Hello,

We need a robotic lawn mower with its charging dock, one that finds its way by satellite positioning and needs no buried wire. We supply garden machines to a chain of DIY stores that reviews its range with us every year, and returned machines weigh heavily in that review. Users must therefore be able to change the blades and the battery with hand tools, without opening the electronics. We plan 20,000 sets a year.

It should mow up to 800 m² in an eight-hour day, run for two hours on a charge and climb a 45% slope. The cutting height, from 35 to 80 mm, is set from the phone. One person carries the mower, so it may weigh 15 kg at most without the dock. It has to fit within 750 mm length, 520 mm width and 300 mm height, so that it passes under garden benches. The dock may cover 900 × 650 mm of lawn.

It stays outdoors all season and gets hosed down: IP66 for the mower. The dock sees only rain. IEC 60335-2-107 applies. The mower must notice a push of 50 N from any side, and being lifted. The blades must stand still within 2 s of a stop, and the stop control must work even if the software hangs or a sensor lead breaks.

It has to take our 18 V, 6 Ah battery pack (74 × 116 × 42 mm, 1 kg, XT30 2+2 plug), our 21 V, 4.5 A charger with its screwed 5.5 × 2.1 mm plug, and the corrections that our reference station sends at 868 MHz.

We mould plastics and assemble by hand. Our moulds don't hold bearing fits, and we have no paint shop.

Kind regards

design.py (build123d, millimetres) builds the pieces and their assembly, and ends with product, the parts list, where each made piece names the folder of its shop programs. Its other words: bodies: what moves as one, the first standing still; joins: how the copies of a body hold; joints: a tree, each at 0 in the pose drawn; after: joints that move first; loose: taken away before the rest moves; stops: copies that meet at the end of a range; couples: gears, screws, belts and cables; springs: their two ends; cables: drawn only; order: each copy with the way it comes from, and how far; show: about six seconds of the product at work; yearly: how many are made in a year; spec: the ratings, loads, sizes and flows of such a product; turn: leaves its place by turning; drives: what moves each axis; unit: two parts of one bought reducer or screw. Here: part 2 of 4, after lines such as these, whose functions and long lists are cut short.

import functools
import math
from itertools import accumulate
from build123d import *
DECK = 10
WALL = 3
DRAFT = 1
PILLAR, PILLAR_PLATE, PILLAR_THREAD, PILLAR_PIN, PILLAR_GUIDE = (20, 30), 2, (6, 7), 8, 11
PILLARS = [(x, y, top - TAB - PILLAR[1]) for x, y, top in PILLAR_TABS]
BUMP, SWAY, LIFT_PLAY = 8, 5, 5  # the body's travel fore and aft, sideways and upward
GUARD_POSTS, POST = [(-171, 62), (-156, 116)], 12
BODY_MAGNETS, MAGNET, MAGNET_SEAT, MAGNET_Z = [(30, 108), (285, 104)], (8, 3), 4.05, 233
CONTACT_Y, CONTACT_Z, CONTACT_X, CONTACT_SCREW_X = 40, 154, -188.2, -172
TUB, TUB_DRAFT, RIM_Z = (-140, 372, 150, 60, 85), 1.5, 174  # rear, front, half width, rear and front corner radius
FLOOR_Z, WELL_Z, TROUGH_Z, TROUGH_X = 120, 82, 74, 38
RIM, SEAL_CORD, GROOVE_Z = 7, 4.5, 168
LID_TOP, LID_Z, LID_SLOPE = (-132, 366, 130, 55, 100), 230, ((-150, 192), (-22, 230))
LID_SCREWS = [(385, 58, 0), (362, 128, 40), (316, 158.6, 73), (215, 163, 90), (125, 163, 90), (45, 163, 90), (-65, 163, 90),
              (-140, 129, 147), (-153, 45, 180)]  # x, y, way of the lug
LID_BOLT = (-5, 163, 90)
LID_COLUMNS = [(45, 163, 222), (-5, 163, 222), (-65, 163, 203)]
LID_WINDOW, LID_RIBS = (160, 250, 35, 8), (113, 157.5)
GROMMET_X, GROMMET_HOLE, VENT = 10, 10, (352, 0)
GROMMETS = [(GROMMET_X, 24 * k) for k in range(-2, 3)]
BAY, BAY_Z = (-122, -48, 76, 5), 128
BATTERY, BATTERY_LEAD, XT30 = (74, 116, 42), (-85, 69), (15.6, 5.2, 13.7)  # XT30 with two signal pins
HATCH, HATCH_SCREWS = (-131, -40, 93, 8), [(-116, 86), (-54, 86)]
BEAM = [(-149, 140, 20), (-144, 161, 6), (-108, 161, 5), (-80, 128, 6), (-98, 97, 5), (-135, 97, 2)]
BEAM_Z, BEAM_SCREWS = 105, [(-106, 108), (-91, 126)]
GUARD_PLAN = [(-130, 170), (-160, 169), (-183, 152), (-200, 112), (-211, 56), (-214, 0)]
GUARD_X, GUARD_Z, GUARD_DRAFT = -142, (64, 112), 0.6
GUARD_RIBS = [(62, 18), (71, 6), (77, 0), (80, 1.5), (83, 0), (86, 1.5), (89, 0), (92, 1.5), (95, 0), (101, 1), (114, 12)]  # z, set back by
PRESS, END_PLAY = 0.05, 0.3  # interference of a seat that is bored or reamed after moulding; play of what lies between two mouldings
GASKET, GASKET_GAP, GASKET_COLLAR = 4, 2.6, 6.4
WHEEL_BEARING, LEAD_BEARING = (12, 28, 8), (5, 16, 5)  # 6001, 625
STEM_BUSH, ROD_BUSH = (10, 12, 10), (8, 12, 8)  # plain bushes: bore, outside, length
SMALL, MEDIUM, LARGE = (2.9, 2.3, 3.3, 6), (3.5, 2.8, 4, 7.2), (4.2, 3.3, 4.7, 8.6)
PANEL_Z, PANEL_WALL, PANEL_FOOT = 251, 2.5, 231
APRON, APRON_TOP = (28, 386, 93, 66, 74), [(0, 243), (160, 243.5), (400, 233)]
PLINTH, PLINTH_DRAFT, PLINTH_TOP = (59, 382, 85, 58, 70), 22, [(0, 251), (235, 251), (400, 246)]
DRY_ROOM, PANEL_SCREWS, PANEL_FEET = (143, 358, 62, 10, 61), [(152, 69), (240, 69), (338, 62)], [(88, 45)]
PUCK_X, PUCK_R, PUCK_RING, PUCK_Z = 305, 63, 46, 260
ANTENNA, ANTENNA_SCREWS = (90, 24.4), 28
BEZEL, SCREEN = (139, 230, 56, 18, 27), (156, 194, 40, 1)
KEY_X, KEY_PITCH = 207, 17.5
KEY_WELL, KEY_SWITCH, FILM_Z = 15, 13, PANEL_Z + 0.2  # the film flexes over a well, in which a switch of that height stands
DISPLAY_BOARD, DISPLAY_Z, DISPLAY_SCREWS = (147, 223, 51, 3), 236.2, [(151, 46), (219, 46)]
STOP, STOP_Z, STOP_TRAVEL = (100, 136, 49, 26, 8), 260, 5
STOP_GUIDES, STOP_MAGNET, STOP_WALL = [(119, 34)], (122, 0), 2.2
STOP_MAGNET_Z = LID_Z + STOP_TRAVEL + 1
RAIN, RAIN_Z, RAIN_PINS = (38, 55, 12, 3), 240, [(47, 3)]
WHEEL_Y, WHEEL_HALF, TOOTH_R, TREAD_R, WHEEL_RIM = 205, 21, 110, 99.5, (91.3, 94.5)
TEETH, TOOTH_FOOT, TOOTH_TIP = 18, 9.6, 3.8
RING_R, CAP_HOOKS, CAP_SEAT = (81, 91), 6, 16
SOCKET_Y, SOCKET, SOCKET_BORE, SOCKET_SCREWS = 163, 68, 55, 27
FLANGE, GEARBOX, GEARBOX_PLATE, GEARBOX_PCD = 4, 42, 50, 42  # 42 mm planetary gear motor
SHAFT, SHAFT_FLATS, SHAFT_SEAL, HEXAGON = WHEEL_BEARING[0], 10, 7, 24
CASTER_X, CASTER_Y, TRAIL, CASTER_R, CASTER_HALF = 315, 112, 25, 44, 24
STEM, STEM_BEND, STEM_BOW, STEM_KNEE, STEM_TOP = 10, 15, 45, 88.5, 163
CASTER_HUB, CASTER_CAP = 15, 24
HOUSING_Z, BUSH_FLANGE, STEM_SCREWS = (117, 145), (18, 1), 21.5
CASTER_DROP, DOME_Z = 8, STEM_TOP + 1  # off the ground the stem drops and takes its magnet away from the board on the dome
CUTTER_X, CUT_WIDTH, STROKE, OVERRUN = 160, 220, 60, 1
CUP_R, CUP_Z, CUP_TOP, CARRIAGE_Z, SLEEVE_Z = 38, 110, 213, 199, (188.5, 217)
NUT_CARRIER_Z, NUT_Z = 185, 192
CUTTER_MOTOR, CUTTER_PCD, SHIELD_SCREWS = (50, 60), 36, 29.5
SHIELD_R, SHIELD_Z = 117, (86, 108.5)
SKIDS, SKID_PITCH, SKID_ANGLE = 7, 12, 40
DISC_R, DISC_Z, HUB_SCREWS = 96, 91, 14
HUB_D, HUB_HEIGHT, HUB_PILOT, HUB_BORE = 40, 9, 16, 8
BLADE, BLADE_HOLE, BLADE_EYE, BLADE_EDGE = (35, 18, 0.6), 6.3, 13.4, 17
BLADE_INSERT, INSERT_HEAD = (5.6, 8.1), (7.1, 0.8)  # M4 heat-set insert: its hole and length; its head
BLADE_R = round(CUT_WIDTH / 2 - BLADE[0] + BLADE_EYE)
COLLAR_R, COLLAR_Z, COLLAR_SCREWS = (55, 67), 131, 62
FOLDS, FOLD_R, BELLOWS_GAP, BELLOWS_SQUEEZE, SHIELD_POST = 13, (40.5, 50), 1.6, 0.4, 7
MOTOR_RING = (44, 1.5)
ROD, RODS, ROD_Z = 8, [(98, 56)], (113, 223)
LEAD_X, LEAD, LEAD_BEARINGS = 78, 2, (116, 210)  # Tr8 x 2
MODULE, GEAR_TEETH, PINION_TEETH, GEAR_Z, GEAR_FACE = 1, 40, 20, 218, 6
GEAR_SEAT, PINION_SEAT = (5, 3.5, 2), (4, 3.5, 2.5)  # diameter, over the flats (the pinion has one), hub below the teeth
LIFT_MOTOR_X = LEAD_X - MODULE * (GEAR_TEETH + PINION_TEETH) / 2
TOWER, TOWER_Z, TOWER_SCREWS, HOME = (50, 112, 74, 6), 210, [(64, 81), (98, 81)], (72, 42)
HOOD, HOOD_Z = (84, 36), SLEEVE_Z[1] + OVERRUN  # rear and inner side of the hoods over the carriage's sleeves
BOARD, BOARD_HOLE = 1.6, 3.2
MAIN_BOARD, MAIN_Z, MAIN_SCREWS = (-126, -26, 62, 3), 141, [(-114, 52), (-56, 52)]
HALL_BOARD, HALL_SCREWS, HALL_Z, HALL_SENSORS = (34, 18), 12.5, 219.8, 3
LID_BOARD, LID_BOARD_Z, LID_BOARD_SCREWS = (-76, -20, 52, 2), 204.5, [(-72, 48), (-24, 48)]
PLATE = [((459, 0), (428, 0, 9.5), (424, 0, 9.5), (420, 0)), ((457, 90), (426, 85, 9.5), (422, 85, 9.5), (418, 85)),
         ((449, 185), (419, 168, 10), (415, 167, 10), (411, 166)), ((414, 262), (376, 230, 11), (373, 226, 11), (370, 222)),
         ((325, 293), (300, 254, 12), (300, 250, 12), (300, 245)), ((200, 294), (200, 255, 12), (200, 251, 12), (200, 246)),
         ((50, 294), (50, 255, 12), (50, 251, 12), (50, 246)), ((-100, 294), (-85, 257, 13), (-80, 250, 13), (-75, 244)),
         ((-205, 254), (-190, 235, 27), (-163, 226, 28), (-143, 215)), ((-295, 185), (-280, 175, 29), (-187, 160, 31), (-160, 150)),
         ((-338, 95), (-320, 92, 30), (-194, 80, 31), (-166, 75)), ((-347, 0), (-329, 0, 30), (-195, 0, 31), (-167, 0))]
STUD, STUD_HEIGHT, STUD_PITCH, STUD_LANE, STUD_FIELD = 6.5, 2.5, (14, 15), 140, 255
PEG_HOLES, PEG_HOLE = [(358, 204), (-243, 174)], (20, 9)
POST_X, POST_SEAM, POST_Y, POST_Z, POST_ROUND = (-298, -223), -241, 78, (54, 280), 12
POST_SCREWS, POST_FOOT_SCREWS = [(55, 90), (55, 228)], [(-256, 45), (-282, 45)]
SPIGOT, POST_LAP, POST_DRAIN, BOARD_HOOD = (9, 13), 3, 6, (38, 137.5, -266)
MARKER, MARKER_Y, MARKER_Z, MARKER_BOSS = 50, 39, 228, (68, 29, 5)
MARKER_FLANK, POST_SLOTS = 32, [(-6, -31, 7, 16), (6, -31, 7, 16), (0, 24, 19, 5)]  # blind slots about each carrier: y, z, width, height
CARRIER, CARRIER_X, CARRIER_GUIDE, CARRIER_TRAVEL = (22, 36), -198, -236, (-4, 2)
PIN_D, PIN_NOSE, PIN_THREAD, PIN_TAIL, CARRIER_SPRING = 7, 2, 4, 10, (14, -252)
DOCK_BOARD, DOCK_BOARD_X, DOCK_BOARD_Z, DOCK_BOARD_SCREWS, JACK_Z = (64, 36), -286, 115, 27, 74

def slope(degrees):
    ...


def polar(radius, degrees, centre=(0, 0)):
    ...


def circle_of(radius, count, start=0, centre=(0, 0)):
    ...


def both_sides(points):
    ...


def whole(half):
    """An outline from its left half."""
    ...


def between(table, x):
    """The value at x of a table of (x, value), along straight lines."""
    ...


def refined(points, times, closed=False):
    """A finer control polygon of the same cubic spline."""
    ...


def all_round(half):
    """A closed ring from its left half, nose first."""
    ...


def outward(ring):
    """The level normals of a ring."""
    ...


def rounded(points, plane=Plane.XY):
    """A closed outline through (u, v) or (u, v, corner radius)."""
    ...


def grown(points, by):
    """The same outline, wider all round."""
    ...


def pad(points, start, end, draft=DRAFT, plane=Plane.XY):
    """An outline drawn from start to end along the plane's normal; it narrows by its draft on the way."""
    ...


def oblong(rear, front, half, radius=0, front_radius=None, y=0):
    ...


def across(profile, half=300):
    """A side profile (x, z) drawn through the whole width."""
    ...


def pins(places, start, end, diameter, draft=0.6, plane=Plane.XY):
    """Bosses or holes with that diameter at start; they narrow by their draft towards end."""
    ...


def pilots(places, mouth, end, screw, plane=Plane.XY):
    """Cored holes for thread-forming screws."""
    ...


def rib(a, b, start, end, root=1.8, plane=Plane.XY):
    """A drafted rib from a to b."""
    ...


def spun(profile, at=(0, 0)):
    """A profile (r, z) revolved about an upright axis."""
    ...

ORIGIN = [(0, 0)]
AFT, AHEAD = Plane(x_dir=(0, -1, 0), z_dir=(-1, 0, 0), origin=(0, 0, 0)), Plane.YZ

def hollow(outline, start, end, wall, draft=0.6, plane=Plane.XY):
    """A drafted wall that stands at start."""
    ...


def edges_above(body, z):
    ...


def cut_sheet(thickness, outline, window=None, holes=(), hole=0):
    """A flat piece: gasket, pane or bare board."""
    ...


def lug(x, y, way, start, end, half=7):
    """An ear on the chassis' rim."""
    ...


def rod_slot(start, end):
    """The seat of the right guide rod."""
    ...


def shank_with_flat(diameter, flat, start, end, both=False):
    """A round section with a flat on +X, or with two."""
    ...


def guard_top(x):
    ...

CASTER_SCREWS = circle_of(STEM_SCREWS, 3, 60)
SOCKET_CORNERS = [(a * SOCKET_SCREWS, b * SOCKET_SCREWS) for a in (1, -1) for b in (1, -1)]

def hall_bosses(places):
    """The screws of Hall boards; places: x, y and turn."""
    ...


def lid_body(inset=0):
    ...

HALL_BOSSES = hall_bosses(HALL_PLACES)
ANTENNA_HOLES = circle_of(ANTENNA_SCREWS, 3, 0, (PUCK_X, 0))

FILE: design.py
def make_lid():
    plan, foot, board_screws = oblong(*TUB), RIM_Z + WALL, both_sides(LID_BOARD_SCREWS)
    with BuildPart() as lid:
        add([lid_body(), pad(grown(plan, RIM), RIM_Z, foot), hollow(grown(plan, 4.3), RIM_Z, RIM_Z - WALL, 3.6, 3)])
        add([lug(x, y, way, RIM_Z, foot) for x, y, way in both_sides([*LID_SCREWS, LID_BOLT])])
        for x, y, top in both_sides(LID_COLUMNS):
            add([*pins([(x, y)], foot, top, 13.6), rib((x, y * 0.8), (x, y), foot, top - 3, 2.4)])
        add(lid_body(WALL), mode=Mode.SUBTRACT)
        # guides of the stop bar, bosses of the Hall boards and the lid board
        add([*pins(both_sides(STOP_GUIDES), LID_Z - 1, LID_Z + 13, 8.6), *pins(HALL_BOSSES, LID_Z - 2, HALL_Z, SMALL[3] + 0.2),
             *(boss & lid_body(WALL / 2) for boss in pins(board_screws, LID_BOARD_Z, LID_Z, SMALL[3], -0.6))])
        # ribs under the stop bar, a stub that keeps the lift pinion on its shaft, collars of the panel's screws
        add([*(rib((x, -TUB[2]), (x, TUB[2]), LID_Z - 2, LID_Z - 15, 2.2) & lid_body(WALL / 2) for x in LID_RIBS),
             *pins([(LIFT_MOTOR_X, 0)], LID_Z - 2, GEAR_Z + GEAR_FACE + 0.8, 6),
             *pins(both_sides(PANEL_SCREWS), LID_Z - 1, LID_Z + GASKET_GAP, GASKET_COLLAR)])
        cuts = [pad(oblong(*LID_WINDOW), LID_Z - 4, LID_Z + 1, 0), *pins(GROMMETS, LID_Z - 4, LID_Z + 1, GROMMET_HOLE, 0),
                *pins(both_sides(PANEL_SCREWS), LID_Z + 3, LID_Z - 4, MEDIUM[2], 0), *pins(ANTENNA_HOLES, LID_Z - 4, LID_Z + 1, 4.5, 0),
                *pins(both_sides([*LID_SCREWS, LID_BOLT]), RIM_Z - 1, foot + 1, LARGE[2], 0), *pilots(HALL_BOSSES, HALL_Z, LID_Z - 1.5, SMALL),
                *pilots(board_screws, LID_BOARD_Z, LID_BOARD_Z + 8.5, SMALL),
                *pins(both_sides(STOP_GUIDES), LID_Z, LID_Z + 14, 5.6, -0.6)]
        for x, y, top in both_sides(LID_COLUMNS):
            cuts += pins([(x, y)], foot, top + 1, 8.6, -0.6)
        add(cuts, mode=Mode.SUBTRACT)
    return lid.part


def make_main_seal():
    with BuildPart() as seal:
        path = rounded(grown(oblong(*TUB), 2.5))
        with BuildSketch(Plane(path @ 0, z_dir=path % 0)):
            Circle(SEAL_CORD / 2)
        sweep(path=path)
    return seal.part


HATCH_Z, BATTERY_Z = WELL_Z - GASKET_GAP, WELL_Z


def make_battery_hatch():
    middle, (length, width, _) = (BAY[0] + BAY[1]) / 2, BATTERY
    with BuildPart() as hatch:
        add(pad(oblong(*HATCH), HATCH_Z, HATCH_Z - WALL))
        add([hollow(grown(oblong(*BAY), 0.5), HATCH_Z, HATCH_Z + 5, 2), *pins(both_sides(HATCH_SCREWS), HATCH_Z, WELL_Z, 8),
             *(rib((x, -84), (x, 84), HATCH_Z - 1, HATCH_Z - WALL - 10, 2.4) for x in (BAY[0] - 3, BAY[1] + 3)),
             *(rib((middle - 25, y), (middle + 25, y), HATCH_Z, HATCH_Z + 9, 2) for y in (width / 2 + 1.3, -width / 2 - 1.3)),
             *(rib((x, -1 - width / 2), (x, width / 2 + 1), HATCH_Z, BATTERY_Z, 2) for x in (middle - 20, middle + 20))])
        with Locations(*((x, y, WELL_Z) for x, y in both_sides(HATCH_SCREWS))):
            Hole(LARGE[2] / 2)
    return hatch.part


HATCH_GASKET = dict(thickness=GASKET, outline=grown(oblong(*BAY), 5.5), window=grown(oblong(*BAY), 1))
BATTERY_PAD = dict(thickness=6, outline=oblong(-27, 27, 50, 4))


def make_hatch_gasket():
    return cut_sheet(**HATCH_GASKET)


def make_battery_pad():
    return cut_sheet(**BATTERY_PAD)


BEAM_FLOOR = WELL_Z - WALL


def make_tail_beam():
    """Carries the body's rear pillars."""
    plan, seats, seat = whole(BEAM), [at[:2] for at in both_sides(PILLARS[1:])], PILLARS[1][2]
    under, bore = seat - PILLAR_GUIDE, PILLAR_PIN / 2 + 0.1
    with BuildPart() as beam:
        add(pad(plan, BEAM_Z, BEAM_FLOOR))
        add([pad(grown(plan, -WALL), BEAM_Z + 1, WELL_Z), pad(oblong(*TUB), WELL_Z, BEAM_Z + 1, -DRAFT)], mode=Mode.SUBTRACT)
        add([spun([(0, WELL_Z - 1), (10.5, WELL_Z - 1), (10.2, under + WALL), (7.6, under + WALL), (7.5, seat), (0, seat)], at) for at in seats])
        add([*(spun([(0, BEAM_FLOOR - 1), (7.6, BEAM_FLOOR - 1), (7.3, under), (bore + 0.11, under), (bore, seat + 1), (0, seat + 1)], at) for at in seats),
             *pins(both_sides(BEAM_SCREWS), BEAM_FLOOR - 1, WELL_Z + 1, LARGE[2], 0),
             *pins([(-142, 0), *both_sides([(-139, 124)])], BEAM_FLOOR - 1, WELL_Z + 1, 6, 0)], mode=Mode.SUBTRACT)  # drains
    return beam.part


def guard_body(profile, wall=0):
    def section(z, back):
        half = [Vector(x + back + wall * 1.1 * (1 - (y / GUARD_PLAN[0][1]) ** 6), y - wall * (y / GUARD_PLAN[0][1]) ** 2, z) for x, y in GUARD_PLAN]
        poles = [*half, *(Vector(p.X, -p.Y, z) for p in half[-2::-1])]
        bow = Edge.make_bspline(poles, [0] * 3 + list(range(len(poles) - 2)) + [len(poles) - 3] * 3, 3)
        return Wire([bow, Edge.make_line(bow @ 1, bow @ 0)])
    low, high, mouth, fall = GUARD_Z[0] + wall, GUARD_Z[1] - wall, GUARD_X + bool(wall), GUARD_Z[1] - guard_top(-220)
    return Solid.make_loft([section(*row) for row in profile], True) & across([(mouth, low), (mouth, high), (-220, high - fall), (-220, low + fall)])


@functools.cache
def guard_blank():
    with BuildPart() as guard:
        add(guard_body(GUARD_RIBS))
        add(guard_body([(62, 19), (72, 6), (79, 1), (100, 1), (114, 13)], WALL), mode=Mode.SUBTRACT)
        # the upper wall is cut back by the body's travel, clear of tub and pillars
        add(pad(oblong(-159, 159, 8, y=GUARD_Z[1] + 3), GUARD_X + 1, GUARD_X - BUMP, 5, AHEAD), mode=Mode.SUBTRACT)
    return guard.part


def guard_holes():
    """Screw holes in the upper wall, and the driver's way through the lower one."""
    return [spun([(0, 0), (5, 0), (5, GUARD_Z[0] + 6), (LARGE[2] / 2, GUARD_Z[0] + 9), (LARGE[2] / 2, GUARD_Z[1] + 1), (0, GUARD_Z[1] + 1)], at)
            for at in both_sides(GUARD_POSTS)]


def make_rear_guard():
    with BuildPart() as guard:
        add(guard_blank())
        add(guard_holes(), mode=Mode.SUBTRACT)
    return guard.part


# ================================================================ top panel
def under(profile, lowered=0):
    """All that lies below a side profile."""
    return across([(profile[0][0], 200), (profile[-1][0], 200),
                   *((x, z - lowered, 300 * (0 < k < len(profile) - 1)) for k, (x, z) in enumerate(profile[::-1]))])


def plinth(inset=0):
    body = pad(grown(oblong(*PLINTH), -inset * 1.08), PANEL_FOOT, PANEL_Z + 2, PLINTH_DRAFT) & under(PLINTH_TOP, inset)
    rim = [edge for edge in edges_above(body, PANEL_FOOT + 5) if abs((edge @ 0.5).Y) + abs((edge @ 0.5).X - PLINTH_TOP[1][0]) > 20]
    return body if inset else body.fillet(2.5, rim)


KEYS = [(KEY_X, k * KEY_PITCH) for k in range(-2, 3)]
ROOF_Z, SEAL_Z = PANEL_Z - PANEL_WALL, LID_Z + GASKET_GAP
FASCIA = dict(thickness=0.175, outline=grown(oblong(*BEZEL), -3.3), window=grown(oblong(*SCREEN), 0.1))
PANE = dict(thickness=1, outline=oblong(*SCREEN))
PANE_Z = FILM_Z + FASCIA["thickness"] - PANE["thickness"]


def puck_blend():
    """The fillet in which the plinth runs up to the antenna cap."""
    (x0, z0), (x1, z1), r = *PLINTH_TOP[1:], PUCK_R + 0.1
    ring = spun([(r, -1), (r + 3.2, -1), (r + 3.2, -0.1), (r + 0.9, 0.3, 2), (r + 0.4, 1.5), (r + 0.05, 1.5)])
    return ring.moved(Pos(PUCK_X + 0.2, 0, between(PLINTH_TOP, PUCK_X)) * Rot(0, math.degrees(math.atan2(z0 - z1, x1 - x0)), 0))


def make_top_panel():
    with BuildPart() as inside:
        add([hollow(oblong(*DRY_ROOM), PANEL_Z, SEAL_Z, 2.2), *pins(both_sides(PANEL_SCREWS), PANEL_Z, SEAL_Z, GASKET_COLLAR + 3.8),
             *pins(both_sides(DISPLAY_SCREWS), PANEL_Z, DISPLAY_Z + BOARD, SMALL[3]),
             *(rib((x - 5, y), (x + 5, y), PANEL_Z, LID_Z, 2) for x, y in both_sides(PANEL_FEET))])
        add(under(PLINTH_TOP, 1), mode=Mode.INTERSECT)
    with BuildPart() as panel:
        add([pad(oblong(*APRON), PANEL_FOOT - 2, PANEL_Z) & under(APRON_TOP), plinth(), puck_blend()])
        add([under(APRON_TOP, PANEL_WALL), plinth(PANEL_WALL)], mode=Mode.SUBTRACT)
        add([*inside.part.solids(), pad(oblong(*BEZEL), PANEL_Z - 1, PANEL_Z + 1.2, 25), pad(grown(oblong(*RAIN), 2.2), RAIN_Z + 2, RAIN_Z - PANEL_WALL),
             pins([(PUCK_X, 0)], PANEL_Z - 4.5, PANEL_Z + 1, ANTENNA[0] + 9)[0] - under(PLINTH_TOP, 1)])
        add([pad(grown(oblong(*BEZEL), -3), FILM_Z, PANEL_Z + 2, 0), pad(grown(oblong(*SCREEN), -2), ROOF_Z - 1, PANEL_Z + 2, 0),
             pad(grown(oblong(*SCREEN), 0.15), PANE_Z, PANEL_Z + 2, 0),
             *pins(KEYS, ROOF_Z - 1, PANEL_Z + 2, KEY_WELL, 0), pad(grown(oblong(*STOP), 0.3), ROOF_Z - 1, PANEL_Z + 2, 0),
             *pins([(PUCK_X, 0)], PANEL_Z - 8, PANEL_Z + 2, ANTENNA[0] + 4, -DRAFT), pad(oblong(*RAIN), RAIN_Z, RAIN_Z + 5, -10),
             *pins(both_sides(RAIN_PINS), RAIN_Z - 4, RAIN_Z + 1, 2.6, 0), *pilots(both_sides(DISPLAY_SCREWS), DISPLAY_Z, ROOF_Z + 0.7, SMALL),
             *(pilots([(x, y)], SEAL_Z, between(PLINTH_TOP, x) - PANEL_WALL - 0.2, MEDIUM)[0] for x, y in both_sides(PANEL_SCREWS))], mode=Mode.SUBTRACT)
    return panel.part


PANEL_GASKET = dict(thickness=GASKET, outline=oblong(DRY_ROOM[0] - 2, DRY_ROOM[1] + 3, 76, 5, 45), window=grown(oblong(*DRY_ROOM), -5),
                    holes=both_sides(PANEL_SCREWS), hole=GASKET_COLLAR - 0.2)


def make_panel_gasket():
    return cut_sheet(**PANEL_GASKET)


def make_antenna_cap():
    """Its origin lies on the puck's axis."""
    ring, top, foot = PUCK_RING, PUCK_Z, PANEL_Z - 6
    with BuildPart() as cap:
        with BuildSketch(Plane.XZ):
            with BuildLine():
                crown = TangentArc((0, top), (ring - 0.5, top - 1), tangent=(1, 0))
                Polyline(crown @ 1, (ring, top - 1.7), (ring + 0.5, top - 1.1))
                shoulder = ThreePointArc((ring + 0.5, top - 1.1), (ring + 9, top - 2.2), (PUCK_R - 1.5, top - 4.4))
                Polyline(shoulder @ 1, (PUCK_R + 0.4, foot), (PUCK_R - 2.1, foot), (PUCK_R - 3.6, top - 6.2), (ring + 6.2, top - 4.2),
                         (ring + 5.9, PANEL_Z - 1), (ring + 3.8, PANEL_Z - 1), (ring + 3.5, top - 3.8))
                under_crown = TangentArc((0, top - 2.5), (ring + 3.5, top - 3.8), tangent=(1, 0))
                Line(under_crown @ 0, crown @ 0)
            make_face()
        revolve(axis=Axis.Z)
        add(under([(x - PUCK_X, between(PLINTH_TOP, x)) for x in (PLINTH_TOP[1][0], PLINTH_TOP[2][0])]), mode=Mode.SUBTRACT)
    return cap.part


def make_keypad_fascia():
    """An unbroken film over the five keys; about 6 N bend it across a gap of 0.4 and close a switch."""
    return cut_sheet(**FASCIA)


def make_display_pane():
    return cut_sheet(**PANE)


def make_stop_bar():
    outline, foot, roof = oblong(*STOP), ROOF_Z - STOP_WALL, STOP_Z - STOP_WALL
    with BuildPart() as bar:
        add(pad(outline, foot, STOP_Z, 0.6))
        fillet(bar.edges().group_by(Axis.Z)[-1], 2.5)
        add(pad(grown(outline, 2.5), foot, ROOF_Z))
        add(pad(grown(outline, -STOP_WALL), foot, roof, 0.6), mode=Mode.SUBTRACT)
        add([*pins(both_sides(STOP_GUIDES), roof, LID_Z + STOP_TRAVEL + 2, 4.4), *pins([STOP_MAGNET], roof, LID_Z + STOP_TRAVEL, MAGNET[0] + 4)])
        seat = STOP_MAGNET_Z + MAGNET[1]
        add(spun([(0, LID_Z), (MAGNET_SEAT, LID_Z), (MAGNET_SEAT, seat), (3.5, seat), (3.25, roof), (0, roof)], STOP_MAGNET), mode=Mode.SUBTRACT)
    return bar.part


# ================================================================ drive wheels; Z runs outward along the axle
GEARBOX_SCREWS = circle_of(GEARBOX_PCD / 2, 4)
FLANGE_TOP = FLANGE + WHEEL_BEARING[2] + SHAFT_SEAL + 0.5


def make_drive_flange():
    seat = (WHEEL_BEARING[1] - PRESS) / 2
    with BuildPart() as flange:
        add(pad(oblong(-SOCKET / 2, SOCKET / 2, SOCKET / 2, 7), 0, FLANGE))
        add([*pins(ORIGIN, FLANGE, FLANGE_TOP, 34.8), *(rib(polar(15.5, a), polar(31, a), FLANGE, 12, 2.4) for a in range(45, 360, 90)),
             spun([(GEARBOX_PLATE / 2 + 0.15, 0), (GEARBOX_PLATE / 2 + 0.25, -4), (SOCKET_BORE / 2 - 0.9, -4), (SOCKET_BORE / 2 - 0.5, -3.4),
                   (SOCKET_BORE / 2 - 0.4, 0)])])
        # gearbox pilot, seat of the 6001 bearing and the lip seal, O-ring groove
        add([spun([(0, -1), (12.55, -1), (12.55, FLANGE), (seat, FLANGE), (seat, FLANGE_TOP - 0.5), (seat + 0.5, FLANGE_TOP), (0, FLANGE_TOP)]),
             spun([(27.6, 0), (30.5, 0), (30.4, 1.5), (27.7, 1.5)])], mode=Mode.SUBTRACT)
        with Locations(*((x, y, FLANGE) for x, y in SOCKET_CORNERS)):
            Hole(LARGE[2] / 2)
        with Locations(*((x, y, FLANGE) for x, y in GEARBOX_SCREWS)):
            Hole(2.25)
    return flange.part


def hexagon(across_flats, corner=1):
    return [(*p, corner) for p in circle_of(across_flats / math.sqrt(3), 6)]


def make_drive_hexagon():
    with BuildPart() as hub:
        with BuildSketch(Plane.XY.offset(-WHEEL_HALF)):
            add(Face(rounded(hexagon(HEXAGON, 2))))
        extrude(amount=WHEEL_HALF - WALL / 2)
        add(shank_with_flat(SHAFT + 0.1, SHAFT_FLATS + 0.1, -WHEEL_HALF, 0, True), mode=Mode.SUBTRACT)
    return hub.part


def tooth_rows(outline, reach, draft):
    """Two staggered rows, each from the middle plane outward."""
    return [pad(outline, 0, side * reach, draft).rotate(Axis.Z, 90 + (k + (side < 0) / 2) * 360 / TEETH) for side in (1, -1) for k in range(TEETH)]


@functools.cache
def make_wheel_core():
    (inner, outer), half, web = WHEEL_RIM, WHEEL_HALF - 2.5, WALL / 2
    with BuildPart() as core:
        with BuildSketch(Plane.XZ):
            Polygon((SHAFT / 2 + 0.2, -web), (inner - 0.3, -web), (inner, -half), (outer - 0.3, -half), (outer, 0), (outer - 0.3, half), (inner, half),
                    (inner - 0.3, web), (SHAFT / 2 + 0.2, web), align=None)
        revolve(axis=Axis.Z)
        spokes = [rib(polar(13 if end < 0 else 19, a), polar(inner + 1, a), math.copysign(1, end), end, 2) for a in range(15, 360, 30)
                  for end in (-13, 10)]
        seats = [rib(polar(78, a), polar(inner + 1, a), 1, CAP_SEAT, 2) for a in range(30, 360, 360 // CAP_HOOKS)]
        add([*spokes, *seats, pad(hexagon(HEXAGON + 6.5, 4), -1, -half), *tooth_rows(oblong(outer - 1.5, TREAD_R + 4, 1.3), half - 0.5, 0.6)])
        add([pad(hexagon(HEXAGON + 0.1, 1.5), -web, -WHEEL_HALF, -0.6), *pins(ORIGIN, -web, web, SHAFT + 0.4, 0)], mode=Mode.SUBTRACT)
        with BuildSketch():
            with PolarLocations(82.3, CAP_HOOKS):
                Rectangle(4, 13)
        extrude(amount=web, both=True, mode=Mode.SUBTRACT)
    return core.part


def tread_outside():
    tooth = [(TREAD_R - 1.5, -TOOTH_FOOT / 2 - 0.5), (TOOTH_R, -TOOTH_TIP / 2 - 0.2), (TOOTH_R, TOOTH_TIP / 2 + 0.2),
             (TREAD_R - 1.5, TOOTH_FOOT / 2 + 0.5)]
    lip, half = WHEEL_RIM[0], WHEEL_HALF
    with BuildPart() as tread:
        with BuildSketch(Plane.XZ):
            Polygon((lip, -half), (TREAD_R - 0.2, -half), (TREAD_R + 0.1, 0), (TREAD_R - 0.2, half), (lip, half), (lip, half - 2.5), (lip + 1, half - 2.5),
                    (lip + 1, 2.5 - half), (lip, 2.5 - half), align=None)
        revolve(axis=Axis.Z)
        add(tooth_rows(tooth, half, 0.6))
    return tread.part


def make_tread():
    outside, core = tread_outside(), make_wheel_core()
    with BuildPart() as tread:
        add(outside)
        add(core, mode=Mode.SUBTRACT)
    return tread.part


def make_hub_cap():
    rim, seat, catch = RING_R[0] - 0.3, CAP_SEAT, -WALL / 2 - 0.1
    dish = [(0, 19.5), (24, 18.7), (44, 16.4), (58, 15.2), (70, 17.2), (77.5, 20.5)]
    with BuildPart() as cap:
        with BuildSketch(Plane.XZ):
            with BuildLine():
                face = Spline(*dish, tangents=((1, 0), (1, 0.55)))
                back = Spline(*((r, z - 2.5) for r, z in dish), tangents=((1, 0), (1, 0.55)))
                Line(face @ 0, back @ 0)
                Polyline(face @ 1, (rim - 0.1, 20.5), (rim, seat + 2.5), (83.9, seat + 2.5), (84.2, catch + 0.1), (85.1, catch - 0.8),
                         (85.1, catch - 1.3), (83.6, catch - 4), (82.3, catch - 4), (81.8, seat), (78.6, seat), back @ 1)
            make_face()
        revolve(axis=Axis.Z)
        # the skirt is cut away between the six hooks, whose ramps of 45 degrees let the cap be prised off
        gap = [polar(60, 5), (88, 5.2), polar(100, 30), polar(math.hypot(88, 5.2), 60 - math.degrees(math.atan2(5.2, 88))), polar(60, 55)]
        band = pins(ORIGIN, seat, catch - 5, 200, 0)[0] - pins(ORIGIN, seat, catch - 5, 160, 0)[0]
        add([pad(gap, seat, catch - 5, -0.6).rotate(Axis.Z, 360 * k / CAP_HOOKS) & band for k in range(CAP_HOOKS)], mode=Mode.SUBTRACT)
    return cap.part


def make_wheel_ring():
    (inner, outer), seat = RING_R, CAP_SEAT + 2.5
    with BuildPart() as ring:
        with BuildSketch(Plane.XZ):
            Polygon((inner, seat), (84.2, seat), (84.3, seat - 2), (86.2, seat - 2), (86.4, seat), (outer, seat), (outer - 0.1, WHEEL_HALF),
                    (inner + 0.1, WHEEL_HALF), align=None)
        revolve(axis=Axis.Z)
    return ring.part


# ================================================================ casters; the origin lies on the ground under the stem
def make_caster_housing():
    """A tube for the stem's two bushes, on a flange whose ring enters the tub's dome."""
    (low, high), seat = HOUSING_Z, (STEM_BUSH[1] - PRESS) / 2
    with BuildPart() as housing:
        with BuildSketch(Plane.XZ):
            Polygon((seat + 0.4, low), (26, low), (25.9, FLOOR_Z), (15.9, FLOOR_Z), (15.75, FLOOR_Z + 8), (13.4, FLOOR_Z + 8), (13.2, FLOOR_Z),
                    (9.4, FLOOR_Z), (9, high), (seat + 0.4, high), (seat, high - 0.4), (seat, low + 0.4), align=None)
        revolve(axis=Axis.Z)
        add([rib(polar(8, a), polar(15.4, a), FLOOR_Z - 1, high - 1, 2.2) for a in range(0, 360, 60)])
        with Locations(*((x, y, FLOOR_Z) for x, y in CASTER_SCREWS)):
            Hole(MEDIUM[2] / 2)
    return housing.part


STEM_PATH = [(0, 0, STEM_TOP), (0, 0, STEM_KNEE), (0, STEM_BOW, STEM_KNEE), (TRAIL, STEM_BOW, CASTER_R), (TRAIL, -CASTER_HUB - 0.3, CASTER_R)]
STEM_WASHER_Z = HOUSING_Z[0] - BUSH_FLANGE[1] - 2
# Place and way of the pins that bear the mower's nose, locate the wheel, and end the drop
STEM_PINS = [((0, 0, STEM_WASHER_Z - 1.5), (0, -1, 0)), ((TRAIL, CASTER_HUB + 3.5, CASTER_R), (1, 0, 0)),
             ((0, 0, HOUSING_Z[1] + BUSH_FLANGE[1] + CASTER_DROP + 1.5), (0, -1, 0))]
STEM_TAP = 12


def make_caster_stem():
    with BuildPart() as stem:
        with BuildLine() as path:
            FilletPolyline(*STEM_PATH, radius=STEM_BEND)
        with BuildSketch(Plane.XY.offset(STEM_TOP)):
            Circle(STEM / 2)
        sweep(path=path.wire())
        floor = STEM_TOP - MAGNET[1]
        add(spun([(0, STEM_TOP), (MAGNET_SEAT, STEM_TOP), (MAGNET_SEAT, floor), (0, floor - MAGNET_SEAT / slope(59))]), mode=Mode.SUBTRACT)
        with Locations(Plane(STEM_PATH[-1], z_dir=(0, -1, 0))):
            Hole(2.5, STEM_TAP)
            Hole(2.1, STEM_TAP + 2.5)
        with Locations(*(Plane(at, z_dir=way) for at, way in STEM_PINS)):
            Cylinder(1.5, STEM + 2, mode=Mode.SUBTRACT)
    return stem.part


@functools.cache
def caster_blank():
    """Half a wheel; its ribs reach into the other half, which is turned by half their pitch."""
    bore, well, inside = STEM / 2 + 0.15, CASTER_CAP / 2, CASTER_R - WALL
    with BuildPart() as half:
        with BuildSketch(Plane.XZ):
            add(Face(rounded([(bore + 0.16, 0), (bore + WALL, 0), (bore + WALL + 0.2, CASTER_HUB - WALL), (well + 2.6, CASTER_HUB - WALL),
                              (well + 2.9, CASTER_HALF - WALL), (inside - 1.5, CASTER_HALF - WALL - 1, 13), (inside, 0), (CASTER_R, 0),
                              (CASTER_R - 1.5, CASTER_HALF - 1, 16), (well + 0.6, CASTER_HALF), (well + 0.5, CASTER_HUB), (bore, CASTER_HUB)])))
        revolve(axis=Axis.Z)
        room = spun([(bore + WALL + 0.2, -2.5), (inside - 0.7, -2.5), (inside - 0.1, 0), (inside + 1, 0), (inside - 0.5, CASTER_HALF - WALL, 14),
                     (well + 1.5, CASTER_HALF - 1.5), (well + 1.5, CASTER_HUB - 1.5), (bore + 1.5, CASTER_HUB - 1.5), (bore + 1.5, 0),
                     (bore + WALL + 0.1, 0)])
        add([rib(polar(5.5, a), polar(CASTER_R, a), CASTER_HALF, -3, 2) & room for a in range(0, 360, 60)])
    return half.part


def caster_lip():
    """The narrow part of the well, behind which the cap snaps."""
    well = CASTER_CAP / 2
    return spun([(well + 0.8, CASTER_HUB + 1.9), (well, CASTER_HUB + 2.7), (well + 0.06, CASTER_HALF - 0.7), (well + 0.8, CASTER_HALF - 0.1)])


def make_caster_half():
    blank = caster_blank()
    with BuildPart() as half:
        add(blank)
        add(caster_lip())
    return half.part


def make_caster_cap():
    well = CASTER_CAP / 2
    with BuildPart() as cap:
        with BuildSketch(Plane.XZ):
            Polygon((0, CASTER_HALF), (well - 0.45, CASTER_HALF), (well - 0.15, CASTER_HALF - 0.3), (well - 0.08, CASTER_HUB + 2.7),
                    (well + 0.45, CASTER_HUB + 2.2), (well + 0.45, CASTER_HUB + 1.7), (well - 0.3, CASTER_HUB), (well - 1.1, CASTER_HUB),
                    (well - 1.25, CASTER_HALF - 1.4), (0, CASTER_HALF - 1.4), align=None)
        revolve(axis=Axis.Z)
        # slits make eight fingers of the skirt
        add([rib(polar(well - 2, a), polar(well + 2, a), CASTER_HUB - 1, CASTER_HALF - 1.4, 2.4) for a in range(20, 360, 45)], mode=Mode.SUBTRACT)
        add(pad(oblong(well - 3.6, well - 2.4, 2), CASTER_HALF + 1, CASTER_HALF - 2, 0), mode=Mode.SUBTRACT)  # slot to prise it out by
    return cap.part


# ================================================================ cutter; the origin lies on the ground under its axis
SHIELD_HOLES, CUTTER_HOLES = circle_of(SHIELD_SCREWS, 4, 45), circle_of(CUTTER_PCD / 2, 4)
NUT_HOLES, HOME_MAGNET_TOP = circle_of(8, 4, 45, (LEAD_X, 0)), TOWER_Z - 2
HUB_HOLES, BLADE_PIVOTS = circle_of(HUB_SCREWS, 3, 60), circle_of(BLADE_R, 3)


def make_motor_cup():
    """Two deep ribs tie each sleeve to the cup's wall."""
    rods, home = [(x - CUTTER_X, y) for x, y in both_sides(RODS)], (HOME[0] - CUTTER_X, HOME[1])
    plate, low_ribs, floor, lead = CARRIAGE_Z + WALL, HOME_MAGNET_TOP, CUP_Z + WALL, (LEAD_X - CUTTER_X, 0)
    flare, (foot, head), seat = (plate - CUP_Z) * slope(DRAFT), SLEEVE_Z, (ROD_BUSH[1] - PRESS) / 2
    with BuildPart() as cup:
        with BuildSketch(Plane.XZ):
            add(Face(rounded([(0, CUP_Z), (CUP_R, CUP_Z, 2), (CUP_R + flare, plate), (CUP_R + flare - 0.15, CUP_TOP), (0, CUP_TOP)])))
        revolve(axis=Axis.Z)
        add(pad(whole([(16, 35.5), (-56, 68, 8), (-76, 68, 9), (-95, 50, 8)]), plate, CARRIAGE_Z))
        add([*(spun([(0, foot), (9, foot), (9.2, plate - 1), (9, head), (0, head)], at) for at in rods),
             *pins([home], plate - 1, low_ribs, MAGNET[0] + 3.6),
             *(rib((x + 2, y + side * v), (u, side * w), plate - 1, CUP_TOP - 0.5, WALL)
               for (x, y), side in zip(rods, (1, -1)) for v, (u, w) in ((6.5, (10, 35.5)), (-4, (-25, 27)))),
             rib((-38, 0), (-66, 0), plate - 1, low_ribs - 1, 2.2), rib((-65, -50), (-65, 50), plate - 1, low_ribs - 1.5, 2.2)])
        add(spun([(0, floor), (CUP_R - WALL, floor), (CUP_R - WALL + flare + 0.1, CUP_TOP + 1), (0, CUP_TOP + 1)]), mode=Mode.SUBTRACT)
        add(pins(SHIELD_HOLES, floor - 1, floor + 9.5, MEDIUM[3]))
        add([spun([(0, foot), (seat + 0.4, foot), (seat, foot + 0.4), (seat, head - 0.4), (seat + 0.4, head), (0, head)], at) for at in rods],
            mode=Mode.SUBTRACT)
        add([*pins([lead], CARRIAGE_Z - 1, CUP_TOP, 12, 0),
             tube(MOTOR_RING[0] - 0.4, MOTOR_RING[0] + 3.7, 2, floor - 1.15), *pins(ORIGIN, CUP_Z - 1, floor + 1, 20.2, 0),
             *pins(CUTTER_HOLES, CUP_Z - 1, floor + 1, 4.5, 0), *pilots(SHIELD_HOLES, CUP_Z - 1, floor + 7, MEDIUM),
             spun([(0, plate), (3.3, plate), (3.4, low_ribs - MAGNET[1]), (MAGNET_SEAT, low_ribs - MAGNET[1]), (MAGNET_SEAT, low_ribs), (0, low_ribs)],
                  home)], mode=Mode.SUBTRACT)
    return cup.part

def make_nut_carrier():
    """The carriage only rests on its collar, and is free to ride up. Its arm runs on the left rod and keeps the nut from turning.

    Its origin is the mower's.
    """
    lead, floor, reach = (LEAD_X, 0), NUT_CARRIER_Z + WALL, math.dist((LEAD_X, 0), RODS[0])
    arm = Plane((*lead, 0), x_dir=Vector(RODS[0]) - Vector(lead), z_dir=(0, 0, 1))
    with BuildPart() as carrier:
        add([pad(oblong(0, reach + 8, 7.5, 0, 7), NUT_CARRIER_Z, floor, DRAFT, arm), *pins([lead], NUT_CARRIER_Z, CARRIAGE_Z, 27.4),
             rib((12, 0), (reach - 11, 0), floor - 1, CARRIAGE_Z - 3, 2.2, arm)])
        add(pins([lead], floor, CARRIAGE_Z, 22.5, -0.6), mode=Mode.SUBTRACT)
        add(pins(NUT_HOLES, floor - 1, NUT_Z, SMALL[3] + 1.2))
        add([*pins([lead], NUT_CARRIER_Z, CARRIAGE_Z, 10.4, -0.6), *pilots(NUT_HOLES, NUT_Z, NUT_CARRIER_Z, SMALL),
             pad(oblong(reach - ROD / 2 - 0.6, reach + ROD / 2 + 0.6, ROD / 2 + 0.15, ROD / 2), NUT_CARRIER_Z, floor, 0, arm)], mode=Mode.SUBTRACT)
    return carrier.part


def make_bellows_ring():
    with BuildPart() as ring:
        with BuildSketch(Plane.XZ):
            Polygon((48, COLLAR_Z + BELLOWS_GAP), (58.5, COLLAR_Z + BELLOWS_GAP), (58.7, COLLAR_Z), (COLLAR_R[1] - 0.5, COLLAR_Z),
                    (COLLAR_R[1] - 0.6, COLLAR_Z + 4), (48.1, COLLAR_Z + 4), align=None)
        revolve(axis=Axis.Z)
        with Locations((0, 0, COLLAR_Z + 4)):
            with PolarLocations(COLLAR_SCREWS, 6, 30):
                Hole(SMALL[2] / 2)
    return ring.part


def skid(y):
    """A ramp before the shield's rim. What passes under the bumper pushes it along a line through the carriage's bushes, and lifts the deck."""
    (low, top), rim = SHIELD_Z, math.sqrt(SHIELD_R ** 2 - y ** 2)
    tip = rim + (top - low - 1) / slope(SKID_ANGLE)
    return rib((rim - 10, y), (tip + 2, y), low, top, WALL) & across([(rim - 12, low), (rim + 1, low), (tip + 1, top - 1), (tip + 0.9, top), (rim - 12, top)])


def make_blade_shield():
    low, top = SHIELD_Z
    skids = [skid((k - (SKIDS - 1) / 2) * SKID_PITCH) for k in range(SKIDS)]
    with BuildPart() as shield:
        with BuildSketch(Plane.XZ):
            add(Face(rounded([(23, top), (SHIELD_R - 0.8, top, 7), (SHIELD_R, low), (23, low)])))
        revolve(axis=Axis.Z)
        add(skids)
        add(spun([(0, low), (SHIELD_R - 2.5, low), (SHIELD_R - 3.3, top - 2.5, 4.5), (0, top - 2.5)]), mode=Mode.SUBTRACT)
        add([rib(polar(37, a), polar(SHIELD_R - 4, a), top - 2, top - 6, 1.6) for a in range(0, 360, 30)])
        add(pins(SHIELD_HOLES, top - 1, CUP_Z, SHIELD_POST))
        with Locations(*((x, y, CUP_Z) for x, y in SHIELD_HOLES)):
            Hole(MEDIUM[2] / 2)
    return shield.part


HUB_Z = DISC_Z + WALL


def make_cutter_hub():
    """Its origin lies in the face that the disc is screwed to."""
    with BuildPart() as hub:
        with BuildSketch(Plane.XZ):
            Polygon((HUB_BORE / 2, -WALL), (HUB_PILOT / 2 - 0.5, -WALL), (HUB_PILOT / 2, 0.5 - WALL), (HUB_PILOT / 2, 0), (HUB_D / 2 - 0.5, 0),
                    (HUB_D / 2, 0.5), (HUB_D / 2, HUB_HEIGHT - 0.5), (HUB_D / 2 - 0.5, HUB_HEIGHT), (HUB_BORE / 2, HUB_HEIGHT), align=None)
        revolve(axis=Axis.Z)
        with Locations(*HUB_HOLES):
            Hole(2)
        with Locations(Plane((HUB_D / 2, 0, HUB_HEIGHT / 2), z_dir=(1, 0, 0))):
            Hole(2, HUB_D / 2)
    return hub.part


def make_blade_disc():
    with BuildPart() as disc:
        with BuildSketch(Plane.XZ):
            add(Face(rounded([(HUB_PILOT / 2 + 0.1, DISC_Z), (DISC_R - 0.3, DISC_Z, 1.5), (DISC_R, DISC_Z + 8), (DISC_R - 2.5, DISC_Z + 8),
                              (DISC_R - 2.8, HUB_Z), (HUB_PILOT / 2 + 0.1, HUB_Z)])))
        revolve(axis=Axis.Z)
        add([*pins(BLADE_PIVOTS, HUB_Z - 1, DISC_Z + 8.6, 12), hollow([(*p, 23) for p in circle_of(34, 4, 45)], HUB_Z - 1, HUB_Z + 3, 2),
             *(rib(polar(23, a), polar(DISC_R - 1.5, a), HUB_Z - 1, HUB_Z + 2.5, 2) for a in range(0, 360, 40))])
        add([*pins(BLADE_PIVOTS, DISC_Z - 1, DISC_Z + 10, BLADE_INSERT[0], 0), *pins(BLADE_PIVOTS, DISC_Z - 1, DISC_Z + INSERT_HEAD[1], INSERT_HEAD[0] + 0.1, 0),
             *pins(HUB_HOLES, DISC_Z - 1, HUB_Z + 1, 4.5, 0)], mode=Mode.SUBTRACT)
    return disc.part


def make_blade():
    """Its origin lies in the eye; both long sides are ground to an edge."""
    length, width, thick = BLADE
    bevel = thick / slope(BLADE_EDGE)
    with BuildPart() as blade:
        with BuildSketch(Plane.YZ.offset(-BLADE_EYE)):
            Polygon((-width / 2, 0), (width / 2, 0), (width / 2 - bevel, thick), (bevel - width / 2, thick), align=None)
        extrude(amount=length)
        Hole(BLADE_HOLE / 2)
    return blade.part


BLADE_SCREW = [(0, 7), (1.6, 7), (2, 6.6), (2, 0), (3, 0), (3, -1), (4.3, -1), (4.5, -1.2), (4.5, -2.7), (4, -3.4), (0, -3.4)]  # M4 with a shoulder
BLADE_SOCKET = (3, 2)  # across flats, deep


def make_blade_screw():
    with BuildPart() as screw:
        with BuildSketch(Plane.XZ):
            Polygon(*BLADE_SCREW, align=None)
        revolve(axis=Axis.Z)
        with BuildSketch(Plane.XY.offset(BLADE_SCREW[-1][1])):
            RegularPolygon(BLADE_SOCKET[0] / 2, 6, major_radius=False)
        extrude(amount=BLADE_SOCKET[1], mode=Mode.SUBTRACT)
    return screw.part


# ================================================================ lift
HOME_BOARD = (HOME[0] - HALL_SENSORS, HOME[1], 90)
HOME_BOSSES = hall_bosses([HOME_BOARD])
LIFT_MOTOR_HOLES = both_sides([(LIFT_MOTOR_X, 8.5)])


def make_lift_tower():
    floor, top, lead, end = FLOOR_Z + WALL, TOWER_Z + WALL, (LEAD_X, 0), ROD_Z[1] + END_PLAY
    middle, seat, shoulder = (TOWER[0] + TOWER[1]) / 2, (LEAD_BEARING[1] - PRESS) / 2, TOWER_Z + LEAD_BEARING[2]
    gussets = [rib((middle, side * (TOWER[2] - 1.5)), (middle, side * (TOWER[2] + 12.5)), floor + 2, floor + 14, 2) for side in (1, -1)]

    def with_hoods(outline, wall):
        """All of an outline that lies under the roof and its two hoods."""
        hoods = [pad(oblong(HOOD[0] + wall, 130, 25 - wall, 4 - wall, y=side * (HOOD[1] + 25)), TOWER_Z - 1, HOOD_Z + WALL - wall) for side in (1, -1)]
        return pad(outline, floor, HOOD_Z + 5) & pad(oblong(0, 140, 100), floor, top - wall, 0).fuse(*hoods)

    with BuildPart() as tower:
        add([with_hoods(oblong(*TOWER), 0), pad(oblong(TOWER[0] + 5, TOWER[1] - 5, TOWER[2] + 14, 6), floor, floor + WALL)])
        add([with_hoods(grown(oblong(*TOWER), -WALL), WALL), with_hoods(oblong(TOWER[1] - 10, TOWER[1] + 8, TOWER[2] - 3.8), WALL),
             pad(oblong(TOWER[0] - 8, TOWER[0] + 10, 19), floor, TOWER_Z)], mode=Mode.SUBTRACT)
        add([pad(oblong(LIFT_MOTOR_X - 14, TOWER[0] + 6, 15, 12, 0), TOWER_Z, top), *pins(both_sides(RODS), HOOD_Z + 2, end + 2.5, 15),
             *pins([lead], top - 1, GEAR_Z - 0.7, 22), *pins(HOME_BOSSES, top - 1, top + 5.5, SMALL[3] + 0.2), *gussets])
        add([spun([(0, HOOD_Z), (ROD / 2 + 0.6, HOOD_Z), (ROD / 2 + 0.02, HOOD_Z + 0.6), (ROD / 2 + 0.02, end - 0.6), (ROD / 2 - 0.6, end), (0, end)],
                  RODS[0]), rod_slot(HOOD_Z, end),
             spun([(0, TOWER_Z), (seat + 0.4, TOWER_Z), (seat, TOWER_Z + 0.4), (seat, shoulder), (6, shoulder), (6, GEAR_Z), (0, GEAR_Z)], lead),
             *pins([(LIFT_MOTOR_X, 0)], TOWER_Z, top, 7.1, 0), *pins(LIFT_MOTOR_HOLES, TOWER_Z, top, 3.4, 0),
             *pilots(HOME_BOSSES, top + 6, TOWER_Z, SMALL), *pins(both_sides(TOWER_SCREWS), floor, floor + WALL, LARGE[2], 0)], mode=Mode.SUBTRACT)
    return tower.part


def spur_gear(teeth, seat, play, both_flats=False):
    """An involute wheel of 20 degrees with a cored web and a long hub."""
    pitch, backlash, (bore, flat, hub) = MODULE * teeth / 2, 0.15, seat
    base, root, tip = pitch * math.cos(math.radians(20)), pitch - 1.25 * MODULE, pitch + MODULE
    involute = lambda r: math.degrees(math.tan(math.acos(min(base / r, 1))) - math.acos(min(base / r, 1)))
    half = lambda r: math.degrees((math.pi * MODULE / 2 - backlash) / 2 / pitch) + involute(pitch) - involute(r)
    radii, edges = [root + (tip - root) * k / 5 for k in range(6)], []
    for k in range(teeth):
        middle = 360 * k / teeth
        rise, fall = [polar(r, middle - half(r)) for r in radii], [polar(r, middle + half(r)) for r in radii[::-1]]
        edges += [Edge.make_spline(rise), Edge.make_line(rise[-1], fall[0]), Edge.make_spline(fall),
                  Edge.make_line(fall[-1], polar(root, middle + 360 / teeth - half(root)))]
    with BuildPart() as gear:
        extrude(Face(Wire(edges)), GEAR_FACE, dir=(0, 0, 1))
        add(pins(ORIGIN, 0, -hub, bore + 4.8))
        add([spun([(bore / 2 + 2.4, 2.4), (root - 2.2, 2.4), (root - 2, GEAR_FACE), (bore / 2 + 2.2, GEAR_FACE)]),
             shank_with_flat(bore + play, flat + play, -hub, GEAR_FACE, both_flats)], mode=Mode.SUBTRACT)
    return gear.part


def make_lift_gear():
    return spur_gear(GEAR_TEETH, GEAR_SEAT, 0.06, True)


def make_lift_pinion():
    return spur_gear(PINION_TEETH, PINION_SEAT, -0.08)


# ================================================================ boards
MAIN_CARD = dict(outline=oblong(*MAIN_BOARD), holes=both_sides(MAIN_SCREWS))
DISPLAY_CARD = dict(outline=oblong(*DISPLAY_BOARD), holes=both_sides(DISPLAY_SCREWS))
LID_CARD = dict(outline=oblong(*LID_BOARD), holes=both_sides(LID_BOARD_SCREWS))
HALL_CARD = dict(outline=oblong(-HALL_BOARD[0] / 2, HALL_BOARD[0] / 2, HALL_BOARD[1] / 2, 2), holes=[(HALL_SCREWS, 0), (-HALL_SCREWS, 0)])
DOCK_CARD = dict(outline=oblong(-DOCK_BOARD[0] / 2, DOCK_BOARD[0] / 2, DOCK_BOARD[1] / 2, 2), holes=[(DOCK_BOARD_SCREWS, 0), (-DOCK_BOARD_SCREWS, 0)])


def make_main_board():
    return cut_sheet(BOARD, **MAIN_CARD, hole=BOARD_HOLE)


def make_display_board():
    return cut_sheet(BOARD, **DISPLAY_CARD, hole=BOARD_HOLE)


def make_lid_board():
    return cut_sheet(BOARD, **LID_CARD, hole=BOARD_HOLE)


def make_hall_board():
    return cut_sheet(BOARD, **HALL_CARD, hole=BOARD_HOLE)


def make_dock_board():
    return cut_sheet(BOARD, **DOCK_CARD, hole=BOARD_HOLE)


# ================================================================ dock
def plate_rings(wall=0):
    """Edge, lip, crest (outside, inside) and deck of the plate."""
    edge, outside, inside, floor = ([Vector(p) for p in column] for column in zip(*PLATE))
    ways = outward(all_round(edge))
    shift = lambda ring, out, up: refined(all_round([p + way * out + Vector(0, 0, up) for p, way in zip(ring, ways)]), 1, closed=True)
    if wall:
        edge = [p - way * (3.4 - crest.Z / 9) for p, way, crest in zip(edge, ways, outside)]
        return [shift(edge, -wall - 0.2, -1), shift(edge, -wall - 0.5, 1.2), shift(outside, -1, -wall), shift(inside, 1, -wall),
                shift(floor, 1, DECK - STUD_HEIGHT - wall)]
    return [shift(edge, 0, 0), shift(edge, -0.5, 3.6), shift(outside, 0, 0), shift(inside, 0, 0), shift(floor, 0, DECK - STUD_HEIGHT)]


def plate_body(wall=0):
    rings = [[Edge.make_bezier((a + b) / 2, b, (b + c) / 2) for a, b, c in zip([ring[-1], *ring], ring, [*ring[1:], ring[0]])]
             for ring in plate_rings(wall)]
    bands = [Face.make_surface_from_curves(a, b) for low, high in zip(rings, rings[1:]) for a, b in zip(low, high)]
    return Solid(Shell([Face(Wire(rings[0])), *bands, Face(Wire(rings[-1]))])).fix()


def post_foot(wall=0):
    rear, front = POST_X
    rows = [(24, 20), (31, 11), (35, 6), (40, 2.6), (46, 0.9), (POST_Z[0] - wall, 0.3)]
    return Solid.make_loft([rounded(grown(oblong(rear, front, POST_Y, POST_ROUND), out - wall * 1.15), Plane.XY.offset(z - wall * (z < 45) * 0.7))
                            for z, out in rows], True)


def studs():
    """Rows along both wheel lanes, a field under the nose, and two staggered rows on the ramp."""
    edge, _, crest, _, floor = (refined(ring, 3, closed=True) for ring in plate_rings())
    side = sorted((p.X, p.Y) for p in floor if p.Y >= 0)
    places = [(i * STUD_PITCH[0], (j + 0.5) * STUD_PITCH[1] - 0.5, DECK - STUD_HEIGHT, 0) for i in range(-10, 30) for j in range(16)]
    places = [(x, y, z, turn) for x, y, z, turn in places if (y > STUD_LANE or x > STUD_FIELD) and y + 6 < min(between(side, x - 6), between(side, x + 6))
              and math.dist((x, y), PEG_HOLES[0]) > PEG_HOLE[0] / 2 + 6]
    ramp = [(a + Vector(0, 0, 3.6), b) for a, b in zip(edge, crest) if a.Y >= 0 and a.X > STUD_FIELD]
    run = list(zip([0, *accumulate((b[0] - a[0]).length for a, b in zip(ramp, ramp[1:]))], range(len(ramp))))
    for k in range(1, int(run[-1][0] / 9.5)):
        t = between(run, (k - 0.5) * 9.5)
        foot, head = (p + (q - p) * (t % 1) for p, q in zip(ramp[int(t)], ramp[int(t) + 1]))
        at = foot + (head - foot) * (0.3 if k % 2 else 0.66)
        places.append((at.X, at.Y, at.Z, math.degrees(math.atan2((foot - head).Y, (foot - head).X))))
    stud = pad(oblong(-STUD / 2, STUD / 2, STUD / 2), -1.2, STUD_HEIGHT, 6)
    return [stud.moved(Pos(x, side * y, z - 0.3 * bool(turn)) * Rot(0, 0, side * turn)) for x, y, z, turn in places for side in (1, -1)]


SPIGOT_Z, POST_DRAINS = POST_Z[0] - SPIGOT[1], [(POST_SEAM - 9, 0)]


@functools.cache
def plate_blank():
    """The plate without its studs."""
    pegs, (well, hole), underside, top = both_sides(PEG_HOLES), PEG_HOLE, DECK - STUD_HEIGHT - WALL, POST_Z[0]
    feet = both_sides(POST_FOOT_SCREWS)
    with BuildPart() as plate:
        add([plate_body(), post_foot()])
        add([plate_body(WALL), post_foot(WALL)], mode=Mode.SUBTRACT)
        ribs = [rib((x, -228), (x, 228), underside + 1, 0, 2.2) for x in range(-70, 330, 56)]
        ribs += [rib((-120, y), (385, y), underside + 1, 0, 2.2) for y in (-180, -112, 0, 112, 180)]
        ribs += [rib((POST_X[0] - 20, y + u), (POST_X[1] + 20, y + u), top - 2, top - 19, 2.2) & post_foot(WALL / 2)
                 for _, y in both_sides(POST_FOOT_SCREWS[:1]) for u in (-8, 8)]
        add([*ribs, *pins(pegs[:2], underside + 1, 0, well + 6), *pins(pegs[2:], 28, 0, well + 6),
             *pins(feet, top - 1, SPIGOT_Z - WALL, SPIGOT[0] + 6.4)])
        add([*pins(pegs, WALL, 35, well - 0.6, -DRAFT), *pins(pegs, -1, WALL, hole, 0),
             *pins(feet, top, SPIGOT_Z, SPIGOT[0] + 0.3), *pins(feet, SPIGOT_Z, SPIGOT_Z - 4, LARGE[2], 0),
             *pins(POST_DRAINS, top + 1, top - 4, POST_DRAIN + 1, 0)], mode=Mode.SUBTRACT)
    return plate.part


def make_dock_plate():
    blank = plate_blank()
    with BuildPart() as plate:
        add(blank)
        add(studs())
    return plate.part


def post_half(front, wall=0):
    """The tower before or behind its seam."""
    (rear, face), (low, high), way = POST_X, POST_Z, 1 if front else -1
    seam, end, half, lean = POST_SEAM - way * bool(wall), (face if front else rear) - way * wall, POST_Y - wall, abs(POST_SEAM - (face if front else rear)) * slope(0.6)
    top = (end, high - wall - 0.5, 14 - wall) if front else (end, high - wall - 13, 30 - wall)
    body = across([(seam, low + wall), (end, low + wall + lean * bool(front or wall)), top, (seam, high - wall)])
    body &= pad([(seam, -half), (end + way, lean - half), (end + way, half - lean), (seam, half)], 0, 300, 0)
    return body.fillet(POST_ROUND - wall, [e for e in body.edges()
                                           if abs((e @ 0.5).Y) > half - 2 and (e @ 0.5).Z > low + 10 and abs((e @ 0.5).X - seam) > 0.5])


CARRIERS = [(y, DECK + CONTACT_Z) for y in (CONTACT_Y, -CONTACT_Y)]
POST_SCREW_PLACES = [(side * y, z) for y, z in POST_SCREWS for side in (1, -1)]
DOCK_BOARD_HOLES = [(side * DOCK_BOARD_SCREWS, DOCK_BOARD_Z) for side in (1, -1)]


def seam_outline(inset):
    low, high = POST_Z
    return grown([(-POST_Y, low), (POST_Y, low), (POST_Y, high, POST_ROUND), (-POST_Y, high, POST_ROUND)], -inset)


def board_hood():
    """A roof and two sides over the dock's board."""
    (half, eaves, end), foot = BOARD_HOOD, DOCK_BOARD_Z - DOCK_BOARD[1] / 2
    outside = [(half, foot), (half, eaves), (0, eaves + 4), (-half, eaves), (-half, foot)]
    return pad([*outside, *((y * (1 - 2.4 / half), z - 2.4 * (z > foot)) for y, z in outside[::-1])], POST_X[0] + 1, end, 0.6, AHEAD)


@functools.cache
def tower_back_blank():
    rear, (spring, seat), stop = POST_X[0], CARRIER_SPRING, CARRIER_GUIDE - 2.5 + CARRIER_TRAVEL[0] - CARRIER_TRAVEL[1]
    with BuildPart() as back:
        add(post_half(False))
        add(post_half(False, WALL), mode=Mode.SUBTRACT)
        add([*pins(POST_SCREW_PLACES, rear + 1, POST_SEAM, 15, plane=AHEAD), *pins(CARRIERS, rear + 1, stop, spring + 5.4, plane=AHEAD),
             *pins(DOCK_BOARD_HOLES, rear + 1, DOCK_BOARD_X, SMALL[3] + 0.3, plane=AHEAD)])
        add([hollow(seam_outline(1.6), POST_SEAM, POST_SEAM + POST_LAP, 1.2, DRAFT, AHEAD), board_hood()])  # the lip laps the seam
        add([*pins(POST_SCREW_PLACES, rear - 1, POST_SEAM - WALL, 10, plane=AHEAD), *pins(POST_SCREW_PLACES, POST_SEAM - 4, POST_SEAM, LARGE[2], 0, AHEAD),
             *pins(CARRIERS, seat, rear + WALL, spring - 2, plane=AHEAD), *pins(CARRIERS, seat, stop + 1, spring + 0.4, -DRAFT, AHEAD),
             *(pad(oblong(y - 1.6, y + 1.6, 4, y=z - 8), seat - 14, stop + 1, -0.6, AHEAD) for y, z in CARRIERS),  # ways for the leads
             *pilots(DOCK_BOARD_HOLES, DOCK_BOARD_X, rear + WALL, SMALL, AHEAD), *pins([(0, JACK_Z)], rear - 1, rear + 4, 8.2, 0, AHEAD)],
            mode=Mode.SUBTRACT)
    return back.part


def tower_foot_holes():
    return [*pilots(both_sides(POST_FOOT_SCREWS), SPIGOT_Z - 1, POST_Z[0] + 1, LARGE), *pins(POST_DRAINS, 0, POST_Z[0] + 5, POST_DRAIN, 0)]


def make_tower_back():
    with BuildPart() as back:
        add(tower_back_blank())
        add(pins(both_sides(POST_FOOT_SCREWS), POST_Z[0], SPIGOT_Z, SPIGOT[0]))
        add(tower_foot_holes(), mode=Mode.SUBTRACT)
    return back.part


def carrier_outline(y=0, z=0, by=0):
    return grown(oblong(y - CARRIER[0] / 2, y + CARRIER[0] / 2, CARRIER[1] / 2, 3, y=z), by)


def make_tower_front():
    face, (half, high, proud) = POST_X[1], MARKER_BOSS
    boss = oblong(-half, half, high, 5, y=MARKER_Z)
    slots = [oblong(y + u - wide / 2, y + u + wide / 2, tall / 2, 1, y=z + v) for y, z in CARRIERS for u, v, wide, tall in POST_SLOTS]
    with BuildPart() as front:
        add([post_half(True), pad(boss, face + proud, face - 5, -MARKER_FLANK, AHEAD)])
        add([post_half(True, WALL), pad(grown(boss, -2), face + proud - WALL, face - 5, -MARKER_FLANK, AHEAD),
             pad(seam_outline(1.4), POST_SEAM, POST_SEAM + POST_LAP + 0.3, DRAFT, AHEAD)], mode=Mode.SUBTRACT)
        add([*(pins([(y, z)], face - 2 + proud * (z > 200), POST_SEAM, LARGE[3] + 0.2, plane=AHEAD)[0] for y, z in POST_SCREW_PLACES),
             *(pad(carrier_outline(y, z, 2.8), face - 2, CARRIER_GUIDE, 0.6, AHEAD) for y, z in CARRIERS),
             *(pad(oblong(y - 12, y + 12, 35.5, 3, y=z - 6.5), face - 2, face - 7.5, DRAFT, AHEAD) for y, z in CARRIERS)])
        add([*(pilots([(y, z)], POST_SEAM, face - WALL + proud * (z > 200), LARGE, AHEAD)[0] for y, z in POST_SCREW_PLACES),
             *(pad(carrier_outline(y, z, 0.3), CARRIER_GUIDE, face + 1, -0.6, AHEAD) for y, z in CARRIERS),
             *(pad(oblong(y - MARKER / 2 - 0.3, y + MARKER / 2 + 0.3, MARKER / 2 + 0.3, 1.3, y=MARKER_Z), face + proud - 0.8, face + proud + 1, 0,
                   AHEAD) for y in (MARKER_Y, -MARKER_Y)),
             *(pad(slot, face + 1, face - 5, DRAFT, AHEAD) for slot in slots)], mode=Mode.SUBTRACT)
    return front.part


MARKER_PLATE = dict(thickness=0.5, outline=oblong(-MARKER / 2, MARKER / 2, MARKER / 2, 1))
